**Six-axis crate-handling robot, with stand and crate gripper**

**Who and why**
- A rental firm hires robots to potato packhouses for the season. They lift crates of bagged potatoes off a conveyor and stack them. Units are moved often, driven by new crews and sometimes crashed.

**Job**
- Payload at the tool face: 50 kg, gripper included. A full crate weighs 28 kg.
- Reach: 2,050 mm from the swivel axis to the wrist centre.
- Serve the full circle round the stand. Half a turn, loaded and at full reach, within 2 s.
- Crates travel level and are set lengthways or crossways, touching their neighbours.
- A loss of power or air must not drop arm or crate.

**Must fit**
- Open plastic crates, 600 x 400 mm, 200 high, walls 17. The end hand holes are 100 wide and begin 22 to 40 under the rim. Bags leave the top 60 mm free.
- The stand straddles a conveyor 500 wide, with crate tops 800 above the floor.
- Tool face ISO 9409-1-100-6-M8, for the firm's other tools.
- 400 V three-phase, 6 bar air. The control cabinet is supplied separately.

**Limits**
- Feet within 1,200 x 800 mm; whole unit under 1,000 kg, for a small forklift.
- Dust and splashes: IP54.

**Service**
- Any motor can be changed on site without taking the arm apart.
- Overrunning the swivel must cost a cheap part, not a main one.

**Business**
- 1,000 a year. Stands and grippers may vary by site.
- Works cost: €24,000 without cabinet.
- We machine, weld, paint and assemble in house. Outside suppliers offer castings, forgings, extrusions, mouldings, pressings, gears, heat treatment, electronics and drives.

**Design reasoning**

**Fifty-four kilos at two metres**

The crate stays level, so the hand hangs down and the load lies under the wrist centre. That sets the worst case for shoulder and elbow: arm stretched level, load at full reach. The brief allows 50 kg, but a full crate weighs 28 and I estimate 26 for the gripper, with tool flange and feed-through shaft. So I rate the arm for 54 kg. I put the shoulder 150 mm out from the swivel axis, make the upper arm 870, and place the wrist 1,016 forward of the elbow and 170 above it. Reach is then 150 + 870 + √(1,016² + 170²) = 2,050 mm.

I estimate 118 kg for the upper arm, 75 for the elbow, 28 for the forearm and 14 for the wrist. The shoulder (J2) holds (118 x 0.4 + 75 x 0.87 + 28 x 1.4 + 14 x 1.9 + 54 x 1.9) x 9.81 = 2,755 Nm. The elbow (J3) holds (28 x 0.53 + 14 x 1.03 + 54 x 1.03) x 9.81 = 830 Nm.

Planetary gearboxes would be cheaper, but their play grows at 2 m reach. I take bought cycloidal reducers, whose main bearings also carry the links. J2 has a 26 Nm motor straight into 141:1, or 3,670 Nm before losses, and is rated at 3,100. J3 has 12 Nm through 22 and 78 teeth and 36.75:1, or 1,560 Nm before losses, rated at 1,176.

The swivel (J1) repeats the J2 motor, through 28 and 104 teeth and 35:1. That is 130:1, so 175°/s needs 3,790 rpm of the motor's 4,200. Its bearing sees about 3,180 Nm of tilt and allows 8,800.

The upper arm is ductile iron. Aluminium would be lighter, but it bends about 2.4 times as far in the same section, and much of this mass lies near the shoulder. Just past mid-length the box is about 168 x 91 with walls of 10 to 12, and the J2 peak of 7,800 Nm gives 7,800,000 / 206,000 = 38 MPa. Elbow casing, gear housing and forearm are A356, because their weight lies far out from the shoulder. The forearm's weakest place is its 78/56 neck. With the hand held level it sees about 370 Nm, or 11 MPa at rest.

**Keeping motors out of the wrist**

Each wrist motor weighs 5 kg. Two at the wrist would add 100 Nm to J3. I stand all three over the elbow instead and drive through the forearm: J4 turns the forearm, a tubular shaft drives J5, and a shaft inside it drives J6. The price is a row of gears and two concentric shafts.

If the hand is ever held level, gripper and crate put (26 x 0.30 + 28 x 0.51) x 9.81 = 217 Nm on the wrist. J4 is rated at 300 Nm and J5 at 245. J6 mainly turns the crate: 135 Nm on about 2.7 kg m² gives 50 rad/s². The 4 Nm motors give 457, 389 and 205 Nm before losses. The output bearings of J4, J5 and J6 then see about 820, 220 and 140 Nm of tilt, and allow 1,660, 780 and 400.

The 15 mm inner shaft turns at 2,430 rpm. Over its 858 mm span it would whirl at about 2,480. A bush inside the tubular shaft leaves a longest span of 645 mm, which whirls above 4,390 rpm even if simply supported.

For service, the shaft gears get smaller toward the motors: 62, 56 and 50 teeth. Each pinion passes the gears behind it with at least 1.5 mm to spare, so each motor draws straight back. The J4 motor lies under that of J6, which has to come out first.

**Turning the full circle**

A fixed swivel stop would take a slice out of the circle. Here a dog under the turret pushes a block that slides 40 mm either way on a rod, so the arm passes 180° both ways before a urethane buffer stops it. The dog is a 25 mm S355 plate with a nose 30 wide. At the drive's peak, 4,900 / 0.265 = 18.5 kN bends its root to about 153 MPa. In a crash it should bend first. It hangs on four screws.

The harness runs inside, through hollow J1 and J3 reducers and a duct onto the J2 axis, out of reach of crates. Over J2 it twists 112° either way in 700 mm of free length, or 160° a metre. A jacketed cable would not last, so I use a loose, greased bundle of thin PTFE cables. Outside, one conduit brings air, 24 V and fieldbus to the hand. Taking it over J6 as well would wind it up as crates are turned, so a bought rotary feed-through ends it there.

**Holding an open crate among others**

Suction has nothing to hold on an open crate, and outside clamps need room beside it. Two stainless hooks go down inside the ends and move 30 mm outward into the hand holes. Two bars then press on the rim, so the crate can't swing. Each bar has two 32 mm cylinders: 2 x 804 mm² x 0.6 MPa = 965 N. With half the crate, a hook carries 1,102 N. At its outer screw row that gives 1,102 x 36.5 / 312 = 129 MPa, against about 205 for 304. A profile rail takes the force instead of the cylinder's rods. Bistable valves and end-locking cylinders keep the hooks' position if supply fails.

Eight loose pins hang 1 mm outside the crate and steer it in. Where a neighbour stands, they ride up by as much as 95 mm. Their thick foot is 15 mm long, with a blunt tip. At 30 mm, the pins on the long sides would run out of lift by up to 11 mm where the hand holes begin more than 29 mm under the rim. All eight still reach at least 26 mm below the hooks.

**A stand over the conveyor**

A cast pedestal would block the conveyor. Four 120 mm box legs under a mitred frame leave it open, and two low rails run along the conveyor, not across it. The feet must be anchored to the floor through the holes in their plates: at full reach sideways, (824 + 28) x 9.81 x 0.345 = 2,880 Nm holds the unit down, against 3,180 that tips it. The four pads under the base are milled to one plane after welding, since screws would otherwise pull the grey-iron base onto a warped frame.

**Making a thousand**

The cost aim rules out die-casting tools for housings this large at 1,000 a year, and welding them would take too many hours. They are sand cast, with draft, cores and 3 mm of stock on most machined faces. Nearly all plates are laser cut, bars sawn, and round parts turned. Gears are 16MnCr5, hobbed, case-hardened and ground; the bevels are straight, so they can be milled. Motors come in three sizes only. Bearings, seals, cylinders, valves and sensors are bought.

The J1 reducer goes under the turret first, then the turret onto the base, and both onto the stand. Shoulder, upper arm and elbow follow. Forearm and gear housing are built on the bench. Wrist, harness, covers and gripper come last. The screws between forearm and wrist sit between ribs, so they need a long ball-ended bit.

**Check against the brief**

Reach is met at 2,050 mm. The arm's payload of 50 kg is met on static torque. The 28 kg crate, with 26 kg of gripper, is met on static torque only: J2 holds 2,755 Nm of its 3,100, J3 830 of 1,176 and J5 217 of 245. Brakes and motion have to be tested at these 54 kg. Until then, I would limit crates to 24 kg, and those too only once both have passed at 50.

The full circle is met. Half a turn comes to π / 3.05 + 3.05 / 10.2 = 1.3 s, with about 480 kg m² at the J1 peak; rotor inertia and losses are left out, so it is to be tested against 2 s. Level travel is met: J5 bends 125°, so the hand hangs down with the forearm up to 125 - 90 = 35° above level, or less where the gripper would meet it. Both crate directions are met, as J6 needs 180 + 90 = 270° of its 360. Setting crates against neighbours is met: the hooks hold 139 mm below the feed-through, so a neighbour's rim lies at least 139 - 40 = 99 below it, and the pins on the long sides rise to 190 - 95 = 95. That leaves 4 mm. Holding the crate on lost air is to be tested. Every motor has a spring brake, but its torque isn't specified yet: J2's must hold at least 2,755 / 141 = 19.5 Nm. Its hold under full load is to be tested too.

The crate's sizes are met: the hooks are 84 wide for holes of 100 and reach at most 45 mm below the rim, where the bags leave 60. The conveyor of 500, with crate tops at 800, fits, with 710 mm between legs, 585 beside the hanging supply cables, and 915 under the beams. The feet cover 1,050 x 690 of 1,200 x 800, met. The mass budget is 772 kg; my sum by link comes nearer 824, and both meet 1,000. The tool face is met, with six M8 on a 100 mm circle; so are 400 V, by the motors, and 6 bar, by the cylinders. IP54 isn't met yet: at J2, the 1.5 mm gap between duct sleeve and turning arm has no seal in the model. It needs one before the test.

Motor changes are met by layout, but the arm must be emptied and slung from a forklift before the J2 or J3 motor comes out, and the hand must hang straight down before the J4 or J5 motor does, since the brake goes with the motor. A makeshift prop can slip, so the service manual must show where the sling goes for each. That a swivel crash costs only the dog isn't shown: its screws, lug and stop blocks have to be worked out against the force that bends it, then tested. Nor is the €24,000, until bought parts are quoted and our hours added up; sand castings, three motor sizes and milled bevels serve it.

Some weak spots stay open. Harness life at J2 and J3 is unproven, and most of the twist may gather in the short stretch on each axis; a twist test must prove it, or the free length must grow. The conduit bends tightly at the ends of J4 and J5, so its radius there has to be compared with the supplier's minimum, and its slack changed if it falls short. Near the ends of J5 the gripper can meet the forearm, so the controller must limit it.

For the buyer: full crates have to wait until brakes and motion are tested at 54 kg.

design.py (build123d, millimetres) builds the pieces and their assembly, and ends with product, the parts list, where each made piece names the folder of its shop programs. Its other words: bodies: what moves as one, the first standing still; joins: how the copies of a body hold; joints: a tree, each at 0 in the pose drawn; stops: copies that meet at the end of a range; couples: gears, screws, belts and cables; order: each copy with the way it comes from, and how far; show: about six seconds of the product at work; stands: false if it is held, hung or bolted down; mounted: what a wall, door or bench holds; carries: the load of its use; yearly: how many are made in a year; spec: the ratings, loads, sizes and flows of such a product; drives: what moves each axis; tools: tool points with their payload; harnesses: wires and cables with their ends, holds and runs, cut to length. Part 1 of 6:

FILE: design.py
"""Six-axis crate-handling robot, 54 kg at 2,050 mm, with its stand and crate gripper.

Each link has its own frame on its joint: x forward, y to the robot's left, z up.
"""
import math
from collections import namedtuple

from build123d import *


X, Y, Z = Vector(1, 0, 0), Vector(0, 1, 0), Vector(0, 0, 1)
# steps along z: (diameter, from, to); lead-in; O-rings: (pilot, z); a cone at one end: (diameter of its tip, z of its tip, z of its foot)
Round = namedtuple("Round", "outside inside edge cords nose", defaults=((), 0.5, (), ()))
Gear = namedtuple("Gear", "module teeth start end blank key")  # key: (width, depth from the axis)
Bevel = namedtuple("Bevel", "module teeth face hub back bore key seat", defaults=((),))  # seat: for a bearing, (diameter, its floor from the apex)
Feather = namedtuple("Feather", "wide high seat way")  # a key, and its depths in shaft and hub
Servo = namedtuple("Servo", "side flange body brake cap pilot circle bolt shaft collar seat thread key")
Reducer = namedtuple("Reducer", "case output input")
Tie = namedtuple("Tie", "at along wall bundle")  # wall: the way from the bundle to the wall that carries the bridge
Inlet = namedtuple("Inlet", "socket plug hood holes cutout gland at turn")  # a heavy-duty connector: its pieces, three lengths and its place

# ---- Axes and pose
SHOULDER_OUT, SHOULDER_UP = 150, 565
UPPER_ARM, ELBOW_OFFSET, FOREARM, HAND = 870, 170, 1016, 175
POSE = {"J1": 23, "J2": 28, "J3": -18.5, "J4": 0, "J5": -43.5, "J6": 23}
LIMITS = {"J1": (-180, 180), "J2": (-90, 135), "J3": (-75, 190), "J4": (-360, 360), "J5": (-125, 125), "J6": (-360, 360)}
OVERRUN = 2  # past the limits of J2 and J3, to their bumpers

# ---- Shop sizes
STOCK = 3  # on cast faces that are machined
DRAFT, LONG_DRAFT = 2, 1.2  # of bosses, and of walls that draw a long way
LEAD_IN = 0.6
DRILL_POINT, DOT_POINT = 140, 118
SLIP, PRESS, SEAT = 0.04, 0.02, 0.01  # off and on a shaft's diameter; SEAT: k5 under a bearing
FLOATING, SNUG = 0.02, 0.01  # on the bore of an outer ring that must slide, G7, and off one that is pressed in, M7. The others lie in H7
WIDE_SLIP, WIDE_PRESS, SHRUNK = 0.1, 0.08, 0.05  # on large diameters; SHRUNK: between ground faces
COVER_SHEET, COVER_WALL = 3, 5
CORD, CORD_GROOVE, CORD_DEPTH = 2, 2.8, 1.5  # O-rings on pilots
PITCH = {3: 0.5, 4: 0.7, 5: 0.8, 6: 1, 8: 1.25, 10: 1.5, 12: 1.75, 16: 2, 20: 2.5}
FINE_PITCH = {16: 1.5, 18: 1}  # of feed-throughs and of sensor barrels
CLEARANCE = {3: 3.4, 4: 4.5, 5: 5.5, 6: 6.6, 8: 9, 10: 11, 12: 13.5, 16: 17.5, 20: 24}
HEAD = {3: (5.5, 2.5), 4: (7, 3), 5: (8.5, 4), 6: (10, 5), 8: (13, 6), 10: (16, 8), 12: (18, 10), 16: (24, 14), 20: (30, 17)}
SPOTFACE = {4: 8, 5: 10, 6: 11, 8: 15, 10: 18, 12: 20, 16: 26, 20: 44}
NUT = {10: (16, 5), 12: (18, 6), 16: (24, 8), 20: (30, 10)}  # ISO 4035
WASHER = {10: (10.5, 20, 2), 12: (13, 24, 2.5), 20: (21, 37, 3)}  # ISO 7089
HARD_WASHER = {8: (8.4, 15, 1.6), 10: WASHER[10]}  # ISO 7092 and ISO 7089, under heads that bear on aluminium
WIDE_WASHER = (6.4, 18, 1.6)  # ISO 7093
SHIM, SHIMS = 0.5, {12: 18, 25: 35}  # bore: outside. They are chosen to set each bevel mesh
CIRCLIP, CIRCLIP_GROOVE = (1.2, 2.9, 4.8, 5.4), (29.4, 1.3)  # DIN 472, 28: thickness, width, lugs, gap
MARK, MARK_DEEP = 3, 1.5
SEALING_RING = (8.2, 12, 1)  # DIN 7603 A, under the screws that close the grease ports
LOCK_WASHER, LUG = (5.3, 10, 0.6), 1  # DIN 6798 A; a cable lug lies on it
BEARING = {"6000": (10, 26, 8), "6001": (12, 28, 8), "6005": (25, 47, 12), "6816": (80, 100, 10), "6820": (100, 125, 13), "6905": (25, 42, 9)}
KEY = {12: Feather(4, 4, 2.5, 1.8), 25: Feather(5, 3, 1.9, 1.2)}  # by shaft: DIN 6885 A, and the low form of DIN 6885-3 in the hollow ones
KEY_LENGTH, KEYWAY_CORNER = 10, 0.25
KEYWAY = {shaft: (key.wide, shaft / 2 + key.way) for shaft, key in KEY.items()}
DOWEL, DOWEL_LENGTH, DIAMOND_LAND = 8, 16, 2
DOWEL_MOUTH = 1.5  # the lead-in of the J6 output's pin hole; it clears the shank that stands out of the tool flange
PRESSURE_ANGLE, BACKLASH = 20, 0.12

# ---- Stand
STAND_X, STAND_Y = (-275, 675), 295
STAND_TOP = 1075
BEAM_WIDE, BEAM_DEEP, BEAM_WALL, BEAM_CORNER = 120, 160, 6, 9
RAIL, RAIL_WALL, RAIL_CORNER, RAIL_UP = 80, 4, 6, 380
STAND_PLATE, FOOT, ANCHORS, ANCHOR_HOLE, PAD = 20, 220, 170, 18, 104  # feet
VENT, VENT_AT = 6, 100
STAND_EARTH = Vector(510, -30, BEAM_DEEP / 2)  # on the long beam
LEG_LENGTH = STAND_TOP - BEAM_DEEP - STAND_PLATE
LEG_X, LEG_Y = (STAND_X[0] + BEAM_WIDE / 2, STAND_X[1] - BEAM_WIDE / 2), STAND_Y - BEAM_WIDE / 2
RAIL_LENGTH = 2 * (STAND_Y - BEAM_WIDE)
PAD_THICK, PAD_OFFSET = 25, 14  # its thread lies inboard of its middle
PAD_BLANK = 30  # after welding, the four pads are milled to one plane for the base

# ---- Base
BASE_PLATE, BASE_PLATE_TOP = (456, 486), 22
BASE_FEET, BASE_FOOT, BASE_FOOT_TOP = (190, 200), (100, 116), 38
BASE_SECTIONS = [(16, 410, 436, 130), (200, 400, 400, 196), (269, 394, 394, 194)]  # z, length, width, corner
BASE_WALL, DECK_UNDER, DECK_TOP, BASE_WELL = 11, 130, 166, 374
PANEL_X, BOX_HALF, BOX_TOP = -323, 157, 197
TUNNEL_HALF, TUNNEL_Z = 135, (22, 174)
WELL = [(0, 169), (138, 169), (146, 142), (180, 142), (BASE_WELL / 2, 150), (BASE_WELL / 2, 280), (0, 280)]  # round the J1 reducer
BASE_LUGS = [(104, 202, 60, 70), (176, 132, 70, 56), (-176, 132, 70, 56), (-258, 190, 80, 96)]  # x, y, length, width
LUG_TOP = 120
HOLDING_HOLE, DECK_HOLE_CIRCLE, RIM_HOLES_AT = 6.6, 142, [(217, 50), (40, 232), (-40, 232), (-110, 232)]  # they hold the casting on the machine
HATCH, HATCH_LID = 250, 290  # in the floor, for the screws of the J1 reducer
HATCH_RECESS = 9  # lid and screw heads lie above the mounting face
BASE_FLOOR = (480, BASE_PLATE_TOP)  # the harness coils on it
# The dog pushes the J1 stop along its rod, so that the swivel passes 180 degrees either way; 1.4 beyond, the stop meets a buffer
SWIVEL_STOP_AT, SWIVEL_STOP, SWIVEL_STOP_TRAVEL = Vector(-281, 0, 201), (65, 35, 66), 40
BUFFER, BUFFER_GRIP = (64, 36, 42), 0.5  # it gives 9 under the drive's peak torque, and 18 before the dog bends
STOP_BLOCK, STOP_BLOCK_HOLES, STOP_ROD, STOP_ROD_UP = (72, 40, 42), 44, (20, 230), 22
SWIVEL_STOP_FOOT = STOP_ROD_UP - BUFFER[2] / 2  # it clears the base, and keeps the stop upright
BUFFER_Y = SWIVEL_STOP_TRAVEL + (SWIVEL_STOP[1] + BUFFER[1]) / 2
STOP_BLOCK_Y = BUFFER_Y + (BUFFER[1] + STOP_BLOCK[1]) / 2
STOP_ROD_IN = (STOP_ROD[1] + STOP_BLOCK[1]) / 2 - STOP_BLOCK_Y + 0.1  # the blind holes of the two blocks shut the rod in
STOP_SEAT, ABUTMENT, STOP_ROOF = 2 * STOP_BLOCK_Y + STOP_BLOCK[1] + WIDE_SLIP, (20, 12), 171  # the blocks bear on a step, over a thick roof
TIE_BRIDGE, TIE_BRIDGE_WIDE = [(10, 7), (10, 40), (20, 40), (20, 0)], 12  # half of a cast bridge for cable ties
BASE_TIE = Tie(Vector(-150, -10, 84), Vector(3, 4, 0), Z, 24)
PANEL, PANEL_SHEET, PANEL_UP = (308, 192), 5, 98
INLETS = {"power": Inlet("Panel socket", "Supply plug", 120, 130, 112, 38, (-66, 62), 180),  # size 24 B
          "signals": Inlet("Signal socket", "Signal plug", 73, 83, 60, 32, (34, 66), -90)}  # size 10 B
INLET_WIDE, INLET_HOLES, INLET_CUTOUT, SOCKET_HIGH, HOOD_HIGH, GLAND_HIGH = 43, 32, 35, 26, 72, 24
BATTERY_BOX, BATTERY_AT = (64, 120, 58), (96, 100)
BATTERY_NOSE = 7  # it leads the wires through the panel
BOARD, BOARD_HOLES, BOARD_AT, STANDOFF = (150, 50, 1.6), (140, 40), (-45, 143), 8
AIR_INLET_AT, EARTH_AT = (48, 150), (-60, 102)
BASE_EARTH = Vector(-BASE_WELL / 2 - BASE_WALL - 5, 0, 155)
PE_BAR, PE_BAR_AT, PE_BAR_HOLES, PE_WAYS, PE_PITCH = (108, 10, 11), (-66, 33), 94, 9, 9  # one way for each wire
PE_TERMINAL = (8, 12, 8)  # of a socket's leading earth contact, at the end of its frame

# ---- Turret
TURRET_FACE, TURRET_FLOOR = 272, 354
DISC = [(0, 269), (215, 269), (215, 294), (209, 299), (194, 301), (188, 306), (181, 350), (171, 361), (0, 361)]
DISC_TOP = (0, 94, TURRET_FLOOR + STOCK)  # a point of its drafted top
SPLIT_Y = -62  # the face for the cover
TURRET_PARTING = SPLIT_Y - STOCK
J2_PAD, J2_PAD_HIGH = 180, 8  # it keeps the motor's tapped holes out of the grease
SHOULDER_RING, TURRET_WALL = 360, 10
UPRIGHT = [((0, 1, 0), (0, -2, 0)), ((0, -1, 0), (0, -100, 0)), ((-1, 0, 0), (-224, 0, 0)), ((-2, 3, 0), (-152, 0, 0)),
           ((-0.23, 0.45, 1), (-190, -62, 642)), ((0, 0, 1), (0, 0, 700)), ((9, 0, -4), (240, 0, 336)), ((1, 0, 0), (296, 0, 0)), ((1, 0, 1), (270, 0, 620)),
           ((-1, 0, 1), (-224, 0, 606)), ((1, 0, -2), (240, 0, 336)), ((-1, 0, -1), (-224, 0, 336)), ((0, 0, -1), (0, 0, 296))]  # facets: outward normal, a point
TRAY = [(-228, -50), (-224, -224), (-160, -286), (56, -344), (182, -344), (242, -50)]
TRAY_UNDER, TRAY_STOCK, MOTOR_BOSS, MOTOR_PAD_UNDER, J1_PINION_ROOM = 344, 9, 136, 320, (82, 280)  # with its draft the tray has more stock
CHANNEL_X, CHANNEL_Z, CHANNEL_END = (-142, -18), (334, 410), 258
CHANNEL_ROOM_X, CHANNEL_ROOM_Z = (-120, -40), (345, 396)
CHANNEL_LID, CHANNEL_WINDOW, CHANNEL_LID_Y, CHANNEL_SEAT = (112, 136), (72, 100), 172, CHANNEL_Z[1] - STOCK
HUMP = [((0, 0, 1), (0, 0, 543)), ((0, 0, -1), (0, 0, 340)), ((-1, 0, 0.03), (-150, 0, 400)), ((1, 0, 0.12), (-34, 0, 400)),
        ((0, 1, 0.24), (0, 55, 543)), ((0, -1, 0), (0, -40, 0))]
CABLE_DOME = [(0, 340), (60, 340), (44, 424), (24, 440), (0, 444)]  # over the guard tube
CABLE_DOME_ROOM = [(0, 357), (47, 357), (35, 418), (20, 430), (0, 430)]
CABLE_PASS = [(-60, 357), (110, 357), (110, 385), (30, 440), (-15, 520), (-60, 520)]
FOOT_POCKET = (110, -45, 312), (170, 45, 340)  # it cores out the foot of the upright, from the J1 gear room
# The dog is a steel T under a lug of the disc. Its nose bears the drive's peak torque, and in a crash it bends before screws or lug give way
DOG_BAR, DOG_HALF, DOG_NOSE, DOG_TIP, DOG_ROOT, DOG_PLATE, DOG_LUG_TOP = (204, 234), 65, 30, 282, 10, 25, 310
DOG_SCREWS, DOG_DOWELS_Y = (18, 50), 34
BUMPER_INSERT = 4  # under the screw's head, which lies deep enough for the bumper to give
BUMPER, REAR_BUMPER = Round([(56, 0, 20)], [(9, 0, BUMPER_INSERT), (15, BUMPER_INSERT, 20)], 2), Vector(-114, 27, 543)
FRONT_PAD_OUT, FRONT_PAD_Y, FRONT_PAD_BOSS = 236, 46, (58, 48, 58)  # from the J2 axis; it stands square to the arm's lug
HUMP_LID, HUMP_WINDOW, HUMP_LID_AT = (80, 100), (44, 64), (-95, 68)  # x, and how far down the hump's side
DISC_HOLES, DISC_HOLE_ANGLES = 412, (45, 60, 75, 150, 165)
TURRET_TIE = Tie(Vector(-26, -44, 468), Vector(-5, 0, 12), Y, 24)
COVER_FRONT, COVER_TOP = -324, 672
TURRET_COVER = [((-1, 0, 0.035), (-207, 0, 354)), ((-1, -1, 0.05), (-207, -216, 354)), ((-0.27, -1, 0.04), (-152, -270, 354)),
                ((0, -1, 0), (0, COVER_FRONT, 0)), ((3, -2, 0.13), (264, -270, 354)), ((1, 0, 0.035), (264, 0, 354)),
                ((0, 0, 1), (0, 0, COVER_TOP)), ((-0.23, 0, 1), (40, 0, COVER_TOP)), ((0, -0.56, 1), (0, -245, COVER_TOP)),
                ((1, -0.2, -0.35), (230, -62, 354)), ((1, -0.15, 1), (264, -88, 639)), ((-0.3, -0.22, 1), (-24, -100, 657)),
                ((0, 1, 0), (0, 0, 0)), ((0, 0, -1), (0, 0, 300))]
TURRET_COVER_RIM = [(-223, 351), (-217, 614), (-195, 637), (38, 690), (232, 690), (276, 640), (280, 450), (240, 351)]
COVER_FLANGE, SPOTTED = 6, 2  # under the screws' heads, and how much is spot-faced off the flange there
DUCT = [(-144, 328), (-20, 328), (190, 520), (205, 540), (205, 590), (176, 620), (128, 622), (-34, 522), (-144, 404)]  # x, z
DUCT_CORNER, DUCT_PLATE, DUCT_BOSS, DUCT_COVER_TOP = 6, 20, 124, 330
DUCT_BEVELS = [((0.5, 1, 0), (120, DUCT_COVER_TOP, 0)), ((-0.35, 1, 0), (-30, DUCT_COVER_TOP, 0)), ((-0.75, 1.5, 0.65), (-30, DUCT_COVER_TOP, 437))]
DUCT_SCREWS, DUCT_NOTCH = [(182, 603), (184, 525), (88, 589), (-28, 516), (-98, 443), (-80, 335), (60, 411)], 17
DUCT_SLEEVE = Round([(83, -16, 0), (80 + WIDE_PRESS, 0, DUCT_PLATE)], [(70, -16, DUCT_PLATE)], 0.8)  # its collar is caught between plate and arm

# ---- Upper arm
ARM_FACE, ARM_WALL, ARM_EDGE = 245, 10, 10
ARM_BACK, ARM_TAPER = 30, 5  # the flanks draw in by so much toward this y
ARM_SIDE = [(74, 0), (80, 260), (86, 660), (112, 790)]  # half width, z
ARM_HEAD = 112
ARM_INSIDE = [(42, -200), (42, 140), (92, 195), (154, 520), (154, 1100)]  # y, z
ARM_HUB, HUB_FACE, HUB_OUT, HUB_TAPER, HUB_EDGE, FLARE_TIP = 155, 45, 168, 9, 5, (68, 335)
ARM_POCKET, POCKET_FLOOR, ARM_NECK, HUB_RIM, POCKET_TOP = 120, 90, 44, 14, 108
ARM_BOSS, ARM_BOSS_END = 52, 256
HUB_WELL, HUB_RAMP = 65, (105, 150)  # the hub's floor is sunk on the axis, so that the harness has more length to twist in
HEAD_FACE, HEAD_FLOOR = 150, 177
LID_SEAT = ARM_FACE + 2
LOWER_LID, LOWER_LID_UP, LOWER_LID_SCREWS, LOWER_WINDOW, LOWER_WINDOW_UP = (136, 150), 208, (120, 116, 0, 201), (92, 76), 182
UPPER_LID, UPPER_LID_FOOT, UPPER_WINDOW = 106, (100, 776), 172
UPPER_LID_SCREWS, UPPER_LID_HOLES = [(63, 788), (98, 846), (82, 925), (33, 963)], (91, 800)  # x, z; it hangs by the holes while it is painted
STOP_LUG, STOP_LUG_Y, STOP_LUG_LEAD = (10, 238, 292), (18, 125), 22  # its rear face, foot and top; its front face leads the arm by this angle
HEAD_LUG, HEAD_LUG_Y = [(-92, 840), (-138, 828), (-138, 814), (-92, 796)], (154, 168)  # x, z; behind the head, on its inner side
ARM_EARTH = Vector(30, POCKET_FLOOR + 10, 160)
ARM_VENTS_AT = [(55, 650), (87, 190)]  # vents for the core, which also hold the arm on the machine
VENT_PLUG = Round([(7.9, -6, 0)], (), 0.9)
ARM_TIE = Tie(Vector(0, 152, 236), Z, -Y, 18)

# ---- Elbow
ELBOW_FACE, ELBOW_FRONT, ELBOW_SIDE, ELBOW_WALL = 80, 132, -140, 8
ELBOW_BOSS, J3_MOTOR_FACE = 262, 10
ROOF_AT, ROOF_SLOPE = (100, 0, 298), 16
ROOF_HALF = [(16, 104), (-52, 126), (-240, 140), (-380, 112)]  # the cover's outline, in its own plane
ROOF_RIM, ROOF_LEDGE = 22, 16
HOOD = [((0.28, 0, 1), (-8, 0, 10)), ((-0.42, 0, 1), (-194, 0, 62)), ((-0.8, 0, 1), (-304, 0, 0)), ((1, 0, 0.3), (-6, 0, 0)), ((0, 0, -1), (0, 0, -30)),
        *[facet for s in (1, -1) for facet in (((0.42, s, 0.12), (-58, 105 * s, 0)), ((0.075, s, 0.12), (-240, 119 * s, 0)),
                                               ((-0.21, s, 0.12), (-240, 119 * s, 0)))]]
ELBOW_UPPER = [((1, 0, 0), (133, 0, 0)), ((-1, 0, -0.05), (-266, 0, 193)), ((0, 0, -1), (0, 0, 134)), ((1, 0, 1.4), (116, 0, 305)),
               ((0, 0, 1), (0, 0, 400)),
               *[facet for s in (1, -1) for facet in (((0.085, s, 0), (-131, 141 * s, 0)), ((-0.21, s, 0), (-131, 141 * s, 0)))]]
ELBOW_LOWER = [((0, 1, 0), (0, 70, 0)), ((0, -1, 0), (0, -138, 0)), ((0, 0, 1), (0, 0, 175)), ((0, -1, 1), (0, -138, 150)),
               ((1, 0, 0), (128, 0, 0)), ((2, 0, -1), (128, 0, -20)), ((0, 0, -1), (0, 0, -124)), ((-1, 0, -0.08), (-198, 0, -124)),
               ((-1.2, 1.4, -1), (-198, 70, -44))]
GEARBOX_OUTLINE = [(116, 264), (66, 288), (-66, 288), (-116, 264), (-116, 140), (-104, 28), (30, 28), (116, 90)]  # y, z
GEARBOX_OPENING = [(106, 255), (-106, 255), (-106, 150), (-94, 61), (10, 61), (66, 100), (106, 150)]
GEARBOX_POCKET = [(4, 66), (60, 106), (98, 158), (58, 158), (42, 128), (4, 111)]
FRAME_BACK, FRAME_WALL, SPIGOT_PLAY = 100, 10, 2
ELBOW_TRUE = 70  # the casing draws both ways from its middle, and has its sizes this far out
MOTOR_COVER = [(-194, -120), (62, -120), (62, 122), (-194, 122)]  # x, z
MOTOR_COVER_RIM, MOTOR_COVER_DEEP = 18, 54
FEED_RIB = [(56, -30), (104, -30), (104, 50), (56, 50)]  # x, z; through it the front wall feeds the motor cover's rim as the casting freezes
ELBOW_TIE = Tie(Vector(-30, -102, 134), Vector(-4, 0, 3), -Y, 18)
COUPLER_PAD, BRACKET_SHEET = Vector(74, -128, 238), 4
BRACKET = [(44, 224), (112, 224), (112, 316), (62, 316), (62, 262), (44, 252)]  # x, z
COUPLER, COUPLER_AT, COUPLER_HOLES, COUPLER_PORTS = (64, 76, 20), (80, 294), [(-8, -20), (22, 12)], (22, -12)  # its two sockets face the rear
OUTLET_PAD, OUTLET_PAD_SIZE, OUTLETS_ALONG = Vector(-84, -142, 195), (78, 34), (-22, 8)
WRIST_MOTOR_FACE, GEARBOX_PLATE, GEARBOX_CONE, ROLL_FACE = 107, 150, 196, 208
PINION_POCKET, PINION_POCKETS_DEEP, PINION_WALL = 68, {"J4": 72, "J5": 72, "J6": 58}, 7
ROLL_RING, RING_PLUGS = 166, (12, 4, 23)  # the plugs round the ring: how many, diameter, how far from its seat
HOLDER_BORE, HOLDER_RING, HOLDER_WIDE, HOLDER_UP, HOLDER_FOOT, HOLDER_HOLES = 35, 52, 22, 32, (84, 8), 68
HOLDER_PAD, HOLDER_PLATE = Vector(146, -10, 300), [(133, 36), (133, -54), (158, -62), (193, 22), (168, 36)]
HOLDER_SHEET, ELBOW_HOLDER, ELBOW_HOLDER_TURN = 8, (162, -14), -22
HORN, HORN_FRONT = [(70, 86), (160, 86), (160, 164), (70, 168)], 184  # y, z; it carries the pads that stop J3
HORN_HEAD, HORN_SLOPE = [(148, 62), (203, 62), (203, 165), (148, 165)], ((180, 165), (213, 90))  # y, z; x, z
# Each pad gives 12 before it is half as thick, and 17 before the arm could meet its screws
STOP_PAD, STOP_PAD_Y, STOP_PAD_ALONG, STOP_PAD_SCREWS = (50, 40, 24), 178, 135, 28
GREASE_CIRCLE, GREASE_FACE, GREASE_BOSS = 194, 188, 24  # inlet and outlet lead into the pockets of the J5 and J4 pinions

# ---- Forearm
WRIST_JOINT = 872
HUB_SEAT, WRIST_SEAT, WRIST_CIRCLE = 315, 850, 96  # the machined faces under the washers at both ends; the wrist's screws and dowels
FOREARM_OUTSIDE = [(83, 248), (83, 292), (82, 294), (82, HUB_SEAT + STOCK), (62, HUB_SEAT + STOCK), (59, 330), (59, 715), (50, 786), (39, 804),
                   (39, WRIST_SEAT - STOCK), (56, WRIST_SEAT - STOCK), (56, 875)]
FOREARM_INSIDE = [(40, 248), (40, 290), (51, 330), (51, 712), (42, 782), (28, 804), (28, 875)]
FOREARM_RIB = [(30, 770), (50, 770), (55, 852), (30, 852)]
FOREARM_BACK, RIB_WIDE = 251, 10
FOREARM_PADS, FOREARM_PAD, FOREARM_PAD_TOP = (392, 742), (22, 60), 61
CONDUIT_ARM = [(730, 32), (730, -32), (766, -102), (792, -116), (837, -36), (756, 32)]
CONDUIT_BLOCK, FOREARM_HOLDER, FOREARM_HOLDER_TURN = (20, 60, 42), (800, -67), -29  # the block lies under the arm
CONDUIT_ARM_UNDER = FOREARM_PAD_TOP + CONDUIT_BLOCK[2]

# ---- Wrist, about its centre
WRIST_FLANGE, WRIST_FLANGE_END, WRIST_NECK, WRIST_BARREL = 112, -122, 88, 96
NECK_PAD, NECK_PAD_TOP = (50, 36, -101), 50  # length, width, x
NECK_WEB, NECK_WEB_THICK = [(-126, 30), (-126, 54), (-70, 45), (-70, 30)], 14  # x, y; it braces the flange on the left
BEND_FACE, BEND_FLANGE, BEND_FLANGE_BACK, SIDE_FACE = -45, 132, -30, 92
TILT_DISC, TILT_INNER, TILT_BACK = 164, -58, -92
TILT_HUB, TILT_OUTER, TILT_STOCK = 146, -112, 5  # over the J5 reducer
CIRCLIP_Y = -108.2  # it leaves the cross and transfer shafts 0.2 of end play
TRANSFER_X = 99
FLANGE_FACE, FLANGE_BARREL, FLANGE_BARREL_BACK = 132, 124, 116
BEVEL_ROOM, BEVEL_ROOM_Y, TILT_WALL = 53, (-33, 27), 5
GEAR_COVER, GEAR_COVER_ROOM, GEAR_COVER_DEEP = 86, 58, (22, 17)
SIDE_COVER = Round([(56 - SLIP, 32, SIDE_FACE), (102, SIDE_FACE, 100)], [(28, 32, 40), (24, 40, 80)], cords=[(56, 86)])
CARTRIDGE = Round([(80 - SLIP, -152, -144), (75 - SLIP, -144, -54)], [(47, -152, -140), (42, -140, -66), (47 - SNUG, -66, -54)],
                  cords=[(80, -148), (75, -138)])
TOOL_FLANGE = Round([(125, -15, 0)], [(90, -15, -13), (30, -13, -6), (63, -6, 0)])  # ISO 9409-1-100-6-M8
TOOL_CIRCLE, FLANGE_DOWEL_OUT = 100, 24

# ---- Motors and reducers
LARGE = Servo(174, 18, 173, 203, 243, 114.3, 200, 12, 28, 10, 58, 20, (8, 17.3))
MEDIUM = Servo(130, 14, 130, 155, 190, 110, 145, 8, 19, 10, 48, 12, (6, 12.3))
SMALL = Servo(90, 10, 110, 135, 170, 80, 100, 6, 14, 14, 46, 10, (5, 9.3))
MOTOR_PILOT, MOTOR_SOCKET, ANGLED_SOCKET = 5, 8, 18
J1_REDUCER = Reducer(Round([(290 - WIDE_SLIP, -5.5, 0), (350, 0, 30), (300, 30, 96)], [(260.1, -5.5, 96)]),
                     Round([(260 - WIDE_SLIP, 0, 112)], [(110.1, 0, 112)]),
                     Round([(100 + PRESS, -66, -52.5), (100 + SHRUNK, -52.5, -26), (110, -26, 70)], [(84, -66, 70)]))
J2_REDUCER = Reducer(Round([(284 - WIDE_SLIP, -36, 0), (325, 0, 25), (280, 25, 40)], [(230.1, -36, 40)]),
                     Round([(230 - WIDE_SLIP, -34, 55)], [(52, -34, 45)]),
                     Round([(50, 10, 108)], [(28, 10, 58), (42, 58, 108)]))
J3_REDUCER = Reducer(Round([(200 - WIDE_SLIP, -5, 0), (250, 0, 56), (204, 56, 66)], [(180.1, -5, 66)]),
                     Round([(180 - WIDE_SLIP, 0, 75)], [(88.1, 0, 75)]),
                     Round([(80 + PRESS, -55, -42), (80 + SHRUNK, -42, -24), (88, -24, 50)], [(70, -55, 50)]))
J4_REDUCER = Reducer(Round([(120 - SLIP, -6, 0), (ROLL_RING, 0, 41)], [(104.1, -6, 41)]),
                     Round([(104, 0, 42), (156 - WIDE_SLIP, 42, 58)], [(44.1, 0, 8), (56.1, 8, 40), (36, 40, 51), (42, 51, 58)]),
                     Round([(36 + PRESS, -39, -22), (44, -22, 8.05), (56, 8.05, 39.95)], [(30, -39, 39.95)]))
J5_REDUCER = Reducer(Round([(90 - SLIP, -5, 0), (134, 0, 23), (122, 23, 43)], [(78, -5, 2), (44, 2, 10), (100.1, 10, 43)]),
                     Round([(100, 11, 43.5), (124 - SLIP, 43.5, 53)], [(32.1, 11, 15), (44.1, 15, 48), (32.1, 48, 53)]),
                     Round([(25 + SEAT, -5, 9), (32, 9, 15.05), (44, 15.05, 47.95)], [(16, -5, 47.95)]))
J6_REDUCER = Reducer(Round([(96 - SLIP, -14, 0), (FLANGE_BARREL, 0, 26)], [(56, -14, -6), (26, -6, 0), (16.1, 0, 8), (90.1, 8, 26)]),
                     Round([(90 - SLIP, 9, 30)], [(16.1, 9, 30)]),
                     Round([(12 + SEAT, -14, -1), (16, -1, 20)]))
REDUCER_CAP = Round([(16.3, 25, 29)])  # it shuts the bore through which the J6 input is backed while its gear is pressed on
J1_TUBE = Round([(96, 124, 130), (90 + WIDE_PRESS, 130, 156), (80, 156, 356)], [(70, 124, 356)], 1, nose=(76, 356, 350))  # the noses open the seals' lips
J3_TUBE = Round([(60, 11, 155), (66 + WIDE_PRESS, 155, 175), (74, 175, 179)], [(46, 11, 179)], 1, nose=(56, 11, 16.5))
SEALS = {"J1": (80, 100, 10), "J3": (60, 80, 8), "J4": (28, 42, 7), "J5": (25, 42, 7), "J6": (14, 20, 3)}  # shaft, bore, width
FACE_CORDS = {"J1": 120, "J3": 110, "J4": 110}  # in the end faces of the hollow outputs, inside their screws


# ---- Gears and shafts
def spur(module, teeth, start, end, inside, key=None, hubs=()):
    rim = (module * (teeth + 2), start, end)
    return Gear(module, teeth, start, end, Round(sorted([rim, *hubs], key=lambda step: step[1]), inside, 0.4), key)


def centres(a, b):
    return a.module * (a.teeth + b.teeth) / 2


J1_PINION = spur(2.5, 28, 31, 58, [(28, 10, 58)], LARGE.key, [(48, 10, 31)])
J1_GEAR = spur(2.5, 104, -48, -26, [(100, -52.5, -26)], (12, 53.3), [(112, -52.5, -48)])  # its hub keeps the bearing in its seat
J3_PINION = spur(2, 22, 27, 48, [(19, 10, 48)], MEDIUM.key, [(34, 10, 27)])
J3_GEAR = spur(2, 78, -42, -24, [(80, -42, -24)], (10, 43.3))
# The three wrist gears get smaller toward the motors, so that each pinion passes those before its own with 1.5 to spare
J4_PINION = spur(1.5, 38, 54, 69, [(14, 14, 46), (26, 46, 69)], SMALL.key, [(36, 14, 54)])
J4_GEAR = spur(1.5, 62, -47, -33, [(42 + FLOATING, -49, -39), (36, -39, -22)], (5, 20.3), [(54, -49, -47), (54, -33, -22)])
WRIST_PINION = spur(1.5, 34, 36, 51, [(14, 14, 46), (26, 46, 51)], SMALL.key, [(30, 14, 36)])  # of J5
J5_GEAR = spur(1.5, 56, 145, 157, [(25 - SEAT, 145, 159)], KEYWAY[25], [(36, 157, 159)])
J6_PINION = spur(1.5, 40, 14, 34, [(14, 14, 46)], SMALL.key, [(30, 34, 46)])
J6_GEAR = spur(1.5, 50, 128, 140, [(12, 128, 140)], KEYWAY[12])
SIDE_GEAR = spur(1.5, 33, 115, 126, [(12 - SEAT, 115, 126)], KEYWAY[12])
IDLER = spur(1.5, 33, 115, 126, [(28 - SEAT, 115, 123), (24, 123, 126)])
LARGE_BEVEL = Bevel(2.5, 28, 10, 40, 53.5, 25 - SEAT, KEYWAY[25], (28 - SEAT, 40))
SMALL_BEVEL = Bevel(2.5, 18, 8, 24, 31.5, 12 - SEAT, KEYWAY[12])
MOTOR_ANGLE = {"J1": 250, "J3": 190, "J4": 233, "J5": 32, "J6": 148}  # round the axis that each drives
STEADY_SEAT = (17, 148, 345)  # reamed H7 from the J5 shaft's rear end; the rest of the tube's bore is raw
# Both long shafts are located at the wrist, and their rear bearings float by 1 either way
J5_SHAFT = Round([(25 + SEAT, 145, 168), (28, 168, 270), (30, 270, 864), (25 + SEAT, 864, 975.5)],
                 [(20, 145, STEADY_SEAT[1]), STEADY_SEAT, (16.5, STEADY_SEAT[2], 975.5)])
J6_SHAFT = Round([(10 + SEAT, 118, 126), (12 + PRESS, 126, 140), (14, 140, 152), (15, 152, 976), (12 + SEAT, 976, 997)])
# A bush in the J5 shaft's reamed seat steadies the J6 shaft against whirl. Its bore closes as it is pressed in, and leaves a running fit
STEADY, STEADY_AT = Round([(STEADY_SEAT[0] + WIDE_PRESS, -7.5, 7.5)], [(15 + WIDE_PRESS + SLIP, -7.5, 7.5)], 0.3), STEADY_SEAT[2] - 10
CROSS_SHAFT = Round([(12 + SEAT, -40, -18), (14, -18, 100), (12 + SEAT, 100, 126)])
TRANSFER_SHAFT = Round([(12 + SEAT, 19, 45), (16, 45, 100), (12 + SEAT, 100, 126)])
BEVEL_SPACER = Round([(17, SMALL_BEVEL.back + SHIM, 37)], [(12.1, SMALL_BEVEL.back + SHIM, 37)], 0.3)
GEAR_SPACER = Round([(17, 108, SIDE_GEAR.start)], [(12.1, 108, SIDE_GEAR.start)], 0.3)
IDLER_PIN = Round([(10.03, 100, 112), (16, 112, 115), (12 + SEAT, 115, 123)])
KEYS = {"J5 shaft": (25, (153.5, 968.5)), "J6 shaft": (12, (134, 990.5)), "Cross shaft": (12, (-25, 120)), "Transfer shaft": (12, (25.5, 120)),
        "J5 reducer input": (25, (2,)), "J6 reducer input": (12, (-7.5,))}

# ---- Rotary feed-through. It passes air, 24 V and the fieldbus over J6, so that the conduit follows J4 and J5 alone
FEED_HIGH, FEED_SHAFT_PORTS = 90, (12, 66, 16)  # ISO 9409-1-100-6-M8 toward the flange
FEED_SHAFT = Round([(132, 0, 44), (118, 44, 85), (125, 85, FEED_HIGH), (63 - SLIP, FEED_HIGH, 95)], [(63, 0, 6), (48, 6, 95)])
FEED_RING = Round([(140, HAND + 6, HAND + 45)], [(118.1, HAND + 6, HAND + 45)], 1)  # along the wrist's x, like all that stands still
FEED_BOX, FEED_PORTS_X, FEED_PORTS_Z = ((HAND + 6, -20, -100), (HAND + 42, 24, -60)), (HAND + 15, HAND + 33), -85
FEED_STAY, FEED_STAY_AT, FEED_LUG = (16, 53), -98, 12
TORQUE_ARM = [(-66, 42), (-110, 42), (-110, -36), (-184, -36), (-247, -110), (-225, -130), (-66, -50)]  # y, z; it passes the gear cover
TORQUE_ARM_SHEET, TORQUE_ARM_SCREWS = 8, (-80, 30)
WRIST_HOLDER, WRIST_HOLDER_TURN = (-205, -85), -40

# ---- Gripper, about the tool face of the feed-through
CRATE, CRATE_WALL = (600, 400), 17  # its hand holes begin 22 to 40 under the rim, which is held at z = -117 to -99
ADAPTER = Round([(63 - SLIP, -58, -50), (125, -50, 0), (63 - SLIP, 0, 5)], [(52, -58, 5)])
PLATE_TOP, PLATE = -50, 10
PLATE_UNDER = PLATE_TOP - PLATE
# A four-armed plate carries two side bars, and two frame bars that run out to the end plates. The ribs tie the end plates together
PLATE_QUARTER = [(85, 62), (198, 183), (228, 198), (228, 222), (174, 222), (86, 126)]
VALVE_PAD = [(-100, 126), (-116, 198), (-190, 198), (-190, 118), (-100, 118)]
SIDE_BAR, SIDE_BAR_Y, SIDE_BAR_SCREWS, SIDE_BAR_SEAT = (456, 20), 210, 188, 3
FRAME_BAR, FRAME_BAR_Y, FRAME_BAR_SCREWS, FRAME_BAR_TIES = (544, 20), 62, (72, 176, 262), 118
END_PLATE = [(292, 144), (324, 144), (324, 200), (244, 200), (222, 178), (222, 126), (208, 112), (164, 112)]  # half of it
POST_HIGH, POSTS_AT, DECK_SHEET = 44, [(240, 100), (284, 62)], 6
POST = Round([(12, 0, POST_HIGH)], [(CLEARANCE[6], 0, POST_HIGH)], 0.1)
DECK_FOOT = PLATE_TOP + POST_HIGH
DECK = DECK_FOOT + DECK_SHEET  # the sensor plates stand on posts over the hook cylinders
SENSOR_PLATE = [(228, -112), (292, -112), (300, -152), (346, -152), (346, 84), (300, 112), (228, 112)]
SENSOR_PLATE_SLOTS = [(256, 0, 26, 130), (314, -2, 30, 76)]  # x, y, length, width
# Eight pins hang by their weight, 1 outside the crate. They steer it in, and ride up on what lies beside it
GUIDE_PIN_X, GUIDE_PIN_LIFT = 212, 95
GUIDE_PIN_FOOT = PLATE_UNDER - SIDE_BAR[1] - GUIDE_PIN_LIFT
GUIDE_PIN = Round([(18, -190, GUIDE_PIN_FOOT), (13.85, GUIDE_PIN_FOOT, PLATE_TOP)], nose=(8, -190, -180))  # lifted, it clears a neighbour's rim by 4
PIN_BLOCK, PIN_BLOCK_AT, PIN_BLOCK_HOLES = (25, 55, SIDE_BAR[1]), (310, 172), 38
RIB = [(-212, 0), (-188, 0), (-188, 24), (-44, 74), (44, 74), (188, 24), (188, 0), (212, 0), (212, 34), (48, 92), (-48, 92), (-212, 34)]
RIB_SHEET, RIBS_Y, RIB_FEET, RIB_SPACERS = 10, (-80, -102), 200, (110, 60.5)
RIB_GAP = RIBS_Y[0] - RIBS_Y[1] - RIB_SHEET
RIB_SPACER = Round([(12, 0, RIB_GAP)], [(CLEARANCE[5], 0, RIB_GAP)], 0.1)
CYLINDER, CYLINDER_LENGTH, CYLINDER_HOLES, CYLINDER_ROD, CYLINDER_PORT = 47, 69, 32.5, 12, 8.2  # ISO 21287, 32 x 25
CYLINDER_AT, PRESS_STROKE, ROD_OUT = (254, 150), 25, 7
# Half of a bar: it lies on the end rim and on both side rims, all round its two rods, and clears hook and feeler by 4
PRESS_BAR = [(281, 50), (240, 50), (205, 140), (205, 198), (298, 198), (298, 98), (279, 98), (279, 66), (298, 66)]
PRESS_BAR_SHEET, PRESS_BAR_TOP = 8, -86
PRESS_SPACER = Round([(16, PRESS_BAR_TOP - PLATE_TOP + ROD_OUT, 0)], [(9, PRESS_BAR_TOP - PLATE_TOP + ROD_OUT, 0)])
CENTRING_CONE, CENTRING_CONE_AT = Round([(30, -26, 0)], nose=(12, -26, -10)), (225, CRATE[1] / 2 - CRATE_WALL - 16)  # 1 inside the rim
SLIDE, SLIDE_X, SLIDE_YOKE, HOOK_STROKE = (106, 96, 42), 180, 300, 30  # guided cylinder, drawn in
# The hooks go down inside the crate and shut outward, to 1 short of its ends. Each hangs on a rail, which takes the bar's force
HOOK_WIDE, HOOK_SHEET, HOOK_BEND, HOOK_TAIL, HOOK_UNDER, HOOK_LIP = 84, 5, 5, 180, -144, 22
HOOK_FACE = CRATE[0] / 2 - 1 - HOOK_LIP - HOOK_STROKE
HOOK_RAIL, HOOK_RAIL_X, HOOK_RAIL_HOLES = (120, 42, 9.5), 226, (40, 23)  # wide miniature rail, size 15
CARRIAGE, CARRIAGE_X, CARRIAGE_HOLES = (74, 60, 16), 207, (35, 45)
LINK_SHEET, LINK_TOP, CARRIAGE_FACE = 4, -10, PLATE_UNDER - CARRIAGE[2]
HOOK_TOP = CARRIAGE_FACE - LINK_SHEET
FEELER_AT, FEELER_GUIDE, FEELER_LIFT = (326, -82), (36, 52, 100), 30
FEELER_TOP = DECK + FEELER_GUIDE[2]
FEELER_FOOT, FEELER_SHOE = -113, (43, 24, 10)  # reach, width, thickness: the crate's rim lifts the shoe by 6 to 24
FEELER = Round([(20, FEELER_FOOT, DECK_FOOT - FEELER_LIFT), (15.85, DECK_FOOT - FEELER_LIFT, FEELER_TOP)])
FEELER_PIN, FEELER_PIN_AT = Round([(4.08, 0, 40)], [(2.5, 0, 40)], 0.2), Y * -13.5  # it keeps the flag over its switch
FEELER_SWITCH = 15
FLAG, FLAG_SHEET = (19, 9, 46), 4  # radii, and how far apart
RANGE_SENSORS = [(-326, -62), (320, -132)]  # like the crate sensor, they look past the held crate at the place where it goes
VALVES, VALVES_AT, VALVE_HOLES = (88, 150, 62), (-156, 152), (44, 50)
INPUTS, INPUTS_AT, INPUT_HOLES = (170, 40, 28), (0, -106), 140
EYE, EYE_AT, EYE_TURN, EYE_HOLES = (30, 48, 30), (-122, -160), -43, (-9, 26)
CRATE_SENSOR = (26, 70, 16)
SLIDE_RODS, INPUT_PITCH, BULKHEAD = 34, 13, 16
TIE_MOUNT = (16, 22, 10)
PLATE_TIES = [(-20, 106, 0), (112, -122, 80), (-112, -122, 100)]  # x, y, turn
BAR_TIES = [(FRAME_BAR_TIES, FRAME_BAR_Y, -75), (FRAME_BAR_TIES, -FRAME_BAR_Y, -85), (-FRAME_BAR_TIES, -FRAME_BAR_Y, -95)]
DUCT_TIE, DUCT_TIE_TURN = (-25, 432), -45
RANGE_SENSOR = Round([(18, -14, 0), (30, 0, 70), (42, 70, 96)], (), 2)


# ======== Frames
def across(way, level=0):
    """The plane square to an axis, with its sketch in (x, y), (x, z) or (y, z)."""
    if abs(way.Z):
        return Plane.XY.offset(level)
    return Plane.XZ.offset(-level) if abs(way.Y) else Plane.YZ.offset(level)


def aimed(at, way, spin=0):
    """The place of a round piece whose z points along way."""
    return Plane(Vector(at), x_dir=Y if abs(way.X) > 1e-6 else X, z_dir=way).location * Rot(0, 0, spin)


def polar(radius, angle):
    return radius * math.cos(math.radians(angle)), radius * math.sin(math.radians(angle))


def spots(way, level, points):
    return [across(way, level).from_local_coords(p) for p in points]


def circle(centre, way, diameter, angles):
    return [Vector(centre) + p for p in spots(way, 0, [polar(diameter / 2, a) for a in angles])]


def evenly(count, first=0):
    return [first + 360 * k / count for k in range(count)]


def corners(length, width, u=0, v=0):
    return [(u + a * length / 2, v + b * width / 2) for a, b in ((-1, -1), (1, -1), (1, 1), (-1, 1))]


def mirrored(half):
    return [*half, *[(u, -v) for u, v in reversed(half)]]


def point(frame, at):
    return (frame * Pos(Vector(at))).position


def heading(frame, way):
    return point(frame, way) - frame.position


def meshed(gear, spin, mate, toward):
    """How far the mate, which lies in the direction toward, is turned to mesh with the gear."""
    return toward + 180 + (180 + (toward - spin) * gear.teeth) / mate.teeth

SHOULDER, HEAD_AT, ROLL_AT = Vector(SHOULDER_OUT, 0, SHOULDER_UP), Z * UPPER_ARM, Z * ELBOW_OFFSET
BASE = Pos(0, 0, STAND_TOP + PAD_THICK) * Rot(0, 0, 180)
TURRET = BASE * Rot(0, 0, POSE["J1"])
ARM = TURRET * Pos(SHOULDER) * Rot(0, POSE["J2"], 0)
ELBOW = ARM * Pos(HEAD_AT) * Rot(0, -POSE["J3"], 0)
FORE = ELBOW * Pos(ROLL_AT) * Rot(POSE["J4"], 0, 0)
WRIST = FORE * Pos(FOREARM, 0, 0)
TILT = WRIST * Rot(0, -POSE["J5"], 0)
FLANGE = TILT * Pos(HAND, 0, 0) * Rot(0, 90, 0) * Rot(0, 0, POSE["J6"])
TOOL = FLANGE * Rot(180, 0, 0) * Pos(0, 0, -FEED_HIGH)
ENDS = [TOOL, TOOL * Rot(0, 0, 180)]  # the gripper's right and left end
ROOF = Pos(ROOF_AT) * Rot(0, -ROOF_SLOPE, 0)
LEGS = [(LEG_X[0], -LEG_Y), (LEG_X[1], -LEG_Y), (LEG_X[1], LEG_Y), (LEG_X[0], LEG_Y)]
BEAMS = [Pos(x, y, STAND_TOP - BEAM_DEEP / 2) * Rot(0, 0, turn) for (x, y), turn in zip(LEGS, evenly(4))]
PANEL_OUT = PANEL_X - PANEL_SHEET
CHANNEL_MID = sum(CHANNEL_X) / 2
DUCT_FACE = CHANNEL_END + DUCT_PLATE
INLET_SEATS = {name: aimed((PANEL_OUT, *inlet.at), -X, inlet.turn) for name, inlet in INLETS.items()}
STOP_BLOCK_SEATS, BUFFER_SEATS = ([Pos(SWIVEL_STOP_AT) * Rot(0, 0, turn) * Pos(0, y, 0) for turn in (0, 180)] for y in (STOP_BLOCK_Y, BUFFER_Y))
LUG_AT_STOP = Pos(SHOULDER) * Rot(0, LIMITS["J2"][1] + OVERRUN + STOP_LUG_LEAD, 0)
SLOPE = math.tan(math.radians(LONG_DRAFT))
BUMPER_SEAT = aimed(REAR_BUMPER, Z + Y * SLOPE)
FRONT_PAD_SEAT = LUG_AT_STOP * Plane((STOP_PAD[2], FRONT_PAD_Y, FRONT_PAD_OUT), x_dir=Z, z_dir=Y * SLOPE - X).location
COUPLER_SEAT = Plane((COUPLER_AT[0], COUPLER_PAD.Y - BRACKET_SHEET, COUPLER_AT[1]), x_dir=X, z_dir=-Y).location
HUMP_SIDE = Plane(HUMP[4][1], x_dir=X, z_dir=HUMP[4][0]).location * Pos(*HUMP_LID_AT, 0)


def pad_seats():
    """Where the two pads sit on the elbow: the arm's front flank meets the lower one square, and its rear flank the upper one."""
    (x0, z0), (x1, z1) = ARM_SIDE[-2:]
    out = Vector(z1 - z0, 0, x0 - x1).normalized()
    seat = out.dot(Vector(x1, 0, z1 - UPPER_ARM)) - ARM_TAPER * (ARM_FACE - STOP_PAD_Y) / (ARM_FACE - ARM_BACK) + STOP_PAD[2]
    along = Vector(out.Z, 0, -out.X)
    lower = Plane(out * seat + along * STOP_PAD_ALONG + Y * STOP_PAD_Y, x_dir=along, z_dir=-out)
    return [Rot(0, LIMITS["J3"][0] - OVERRUN, 0) * lower.location, aimed((round(seat), STOP_PAD_Y, STOP_PAD_ALONG), -X, 90)]


PAD_SEATS = pad_seats()

# Where each reducer's case and output sit, in the frames of the links that carry them
J1_SEAT = aimed(Z * TURRET_FACE, -Z)
J2_SEAT, J2_OUT = aimed(SHOULDER, Y), aimed((0, 0, 0), Y)
J3_SEAT, J3_OUT = aimed(Y * ELBOW_FACE, Y), aimed(HEAD_AT + Y * ELBOW_FACE, Y)
J4_SEAT, J4_OUT = aimed(ROLL_AT + X * ROLL_FACE, X), aimed(X * ROLL_FACE, X)
J5_SEAT = aimed(Y * BEND_FACE, -Y)
J6_SEAT, J6_OUT = aimed(X * FLANGE_FACE, X), Pos(0, 0, FLANGE_FACE - HAND)
J1_END, J2_END, J3_END, J4_END, J5_END, J6_END = (
    point(seat, Z * unit.output.outside[-1][2]) for seat, unit in (
        (J1_SEAT, J1_REDUCER), (J2_OUT, J2_REDUCER), (J3_OUT, J3_REDUCER), (J4_OUT, J4_REDUCER), (J5_SEAT, J5_REDUCER), (J6_OUT, J6_REDUCER)))


def beside(centre, way, joint, pinion, gear):
    return circle(centre, way, 2 * centres(pinion, gear), [MOTOR_ANGLE[joint]])[0]


Motor = namedtuple("Motor", "size frame at way")
MOTORS = {
    "J1": Motor(LARGE, TURRET, beside(Z * TURRET_FLOOR, Z, "J1", J1_PINION, J1_GEAR), -Z),
    "J2": Motor(LARGE, TURRET, SHOULDER + Y * (SPLIT_Y - J2_PAD_HIGH), Y),
    "J3": Motor(MEDIUM, ELBOW, beside(Y * J3_MOTOR_FACE, Y, "J3", J3_PINION, J3_GEAR), Y),
    "J4": Motor(SMALL, ELBOW, beside(ROLL_AT + X * WRIST_MOTOR_FACE, X, "J4", J4_PINION, J4_GEAR), X),
    "J5": Motor(SMALL, ELBOW, beside(ROLL_AT + X * WRIST_MOTOR_FACE, X, "J5", WRIST_PINION, J5_GEAR), X),
    "J6": Motor(SMALL, ELBOW, beside(ROLL_AT + X * WRIST_MOTOR_FACE, X, "J6", J6_PINION, J6_GEAR), X),
}
SOCKET_SIDE = {"J1": 180, "J2": 90, "J3": -90, "J4": 0, "J5": 0, "J6": 0}

# How each shaft is turned, so that all teeth mesh
SHAFT_SPIN = 180
CROSS_SPIN = 180 / SMALL_BEVEL.teeth - POSE["J5"]
IDLER_SPIN = meshed(SIDE_GEAR, CROSS_SPIN, IDLER, 0)
TRANSFER_SPIN = meshed(IDLER, IDLER_SPIN, SIDE_GEAR, 0)
ROTOR_SPIN = {"J1": meshed(J1_GEAR, 0, J1_PINION, -MOTOR_ANGLE["J1"]), "J2": 0,
              "J3": meshed(J3_GEAR, 0, J3_PINION, -MOTOR_ANGLE["J3"]), "J4": meshed(J4_GEAR, 0, J4_PINION, MOTOR_ANGLE["J4"]),
              "J5": meshed(J5_GEAR, SHAFT_SPIN, WRIST_PINION, MOTOR_ANGLE["J5"]), "J6": meshed(J6_GEAR, SHAFT_SPIN, J6_PINION, MOTOR_ANGLE["J6"])}
STATOR = {joint: m.frame * aimed(m.at, m.way, SOCKET_SIDE[joint]) for joint, m in MOTORS.items()}
ROTOR = {joint: m.frame * aimed(m.at, m.way, ROTOR_SPIN[joint]) for joint, m in MOTORS.items()}
SHAFTS = FORE * aimed((0, 0, 0), X, SHAFT_SPIN)
APEX = SHAFTS * Pos(0, 0, FOREARM)
OVER = Rot(180, 0, 0)  # end for end, with the keyway where it was
BEND_INPUT = WRIST * aimed((0, 0, 0), -Y, 180 / LARGE_BEVEL.teeth)
CROSS = TILT * aimed((0, 0, 0), -Y, CROSS_SPIN)
IDLER_AXIS = TILT * aimed(X * TRANSFER_X / 2, -Y, IDLER_SPIN)
TRANSFER = TILT * aimed(X * TRANSFER_X, -Y, TRANSFER_SPIN)
FLANGE_INPUT = TILT * aimed(X * TRANSFER_X, X, -180 / SMALL_BEVEL.teeth - TRANSFER_SPIN)
HOLDERS = [(ELBOW, Pos(*ELBOW_HOLDER, HOLDER_PAD.Z + HOLDER_SHEET) * Rot(0, 0, ELBOW_HOLDER_TURN)),
           (FORE, Pos(*FOREARM_HOLDER, CONDUIT_ARM_UNDER + HOLDER_SHEET) * Rot(0, 0, FOREARM_HOLDER_TURN)),
           (TILT, aimed((FLANGE_FACE + TORQUE_ARM_SHEET, *WRIST_HOLDER), X, WRIST_HOLDER_TURN))]
TIE_MOUNTS = [*[TOOL * Pos(x, y, z) * Rot(0, 0, turn) for ties, z in ((PLATE_TIES, PLATE_TOP), (BAR_TIES, PLATE_UNDER)) for x, y, turn in ties],
              TURRET * aimed(spots(Y, DUCT_FACE, [DUCT_TIE])[0], Y, DUCT_TIE_TURN)]

# ======== Machined features; way points out of the metal, and rise is how much is cleared above the face
Facing = namedtuple("Facing", "outline way rise island", defaults=(STOCK + 1, ()))
Bore = namedtuple("Bore", "at way d depth fit rise", defaults=(False, STOCK + 1))
Holes = namedtuple("Holes", "kind points way d depth rise fine", defaults=(0, False))  # kind: drill, tap, ream, seat or dot
Groove = namedtuple("Groove", "at way bore d width")  # in a bore, from at toward way
Backing = namedtuple("Backing", "at way d cutter width arcs")  # the far side of a flange, faced down to d with a disc; all round if it has no arcs


class Bolts(namedtuple("Bolts", "body frame points way size grip length washer lock", defaults=(0, ""))):
    """A ring or row of socket screws. The points lie on the tapped face, and way points to the heads. A washer lies on top of the grip."""

    def piece(self):
        return f"Screw M{self.size}x{self.length}" + (f", {self.lock}" if self.lock else "")

    def heads(self):
        return [p + self.way * self.grip for p in self.points]

    def tapped(self, depth=None):
        return Holes("tap", self.points, self.way, self.size, depth or self.length - self.grip - self.washer + max(2, self.size / 4))

    def drilled(self):
        return Holes("drill", self.heads(), self.way, CLEARANCE[self.size], self.grip + 1)

    def drilled_back(self, past=1):
        return Holes("drill", self.points, -self.way, CLEARANCE[self.size], self.grip + past)

    def seats(self, rise=STOCK + 1):
        return Holes("seat", self.heads(), self.way, HARD_WASHER[self.size][1] + 1 if self.washer else SPOTFACE[self.size], 0, rise)

    def seen_from(self, place):
        back = place.inverse()
        return self._replace(points=[point(back, p) for p in self.points], way=heading(back, self.way))


def motor_bolts(joint, body, length):
    size, frame, at, way = MOTORS[joint]
    return Bolts(body, frame, circle(at, way, size.circle, evenly(4, 45)), -way, size.bolt, size.flange, length)


def motor_seat(joint, *pocket):
    size, _, at, way = MOTORS[joint]
    return [Bore(at, -way, size.pilot, MOTOR_PILOT + 0.5, True), *([Bore(at, -way, *pocket)] if pocket else []), BOLTS[f"{joint} motor"].tapped()]


def grease_ports(name, depth, rise=STOCK + 1):
    """A thin wall is tapped right through."""
    ports = BOLTS[name]._replace(grip=0)
    passage = [Holes("drill", ports.points, ports.way, 5, depth), ports.tapped()] if depth > 2 * ports.size else [ports.tapped(depth)]
    return [ports.seats(rise), *passage]


def seated(body, frame, seat, points, *screw):
    """Screws at points of a seat's own x and y."""
    return Bolts(body, frame, [point(seat, p) for p in points], heading(seat, Z), *screw)


def both_ends(points):
    return [*points, *[(-u, -v) for u, v in points]]


GREASE_SCREW = (8, SEALING_RING[2], 10)
EARTH_SCREW = (5, LOCK_WASHER[2] + LUG, 8)
WRIST_SCREWS = [(rib + 30, rib + 60) for rib in evenly(4)]  # two between each pair of ribs
ROOF_OUTLINE = mirrored(ROOF_HALF)
ROOF_SCREWS = [(4, 0), (-368, 0), *mirrored([(2, 88), (-56, 115), (-150, 122), (-240, 129), (-304, 116), (-366, 100)])]
CYLINDERS_AT = corners(2 * CYLINDER_AT[0], 2 * CYLINDER_AT[1])
SIDE_PINS_AT = spots(Z, PLATE_TOP, corners(2 * GUIDE_PIN_X, 2 * SIDE_BAR_Y))
PIN_BLOCKS_AT = both_ends(mirrored([PIN_BLOCK_AT]))
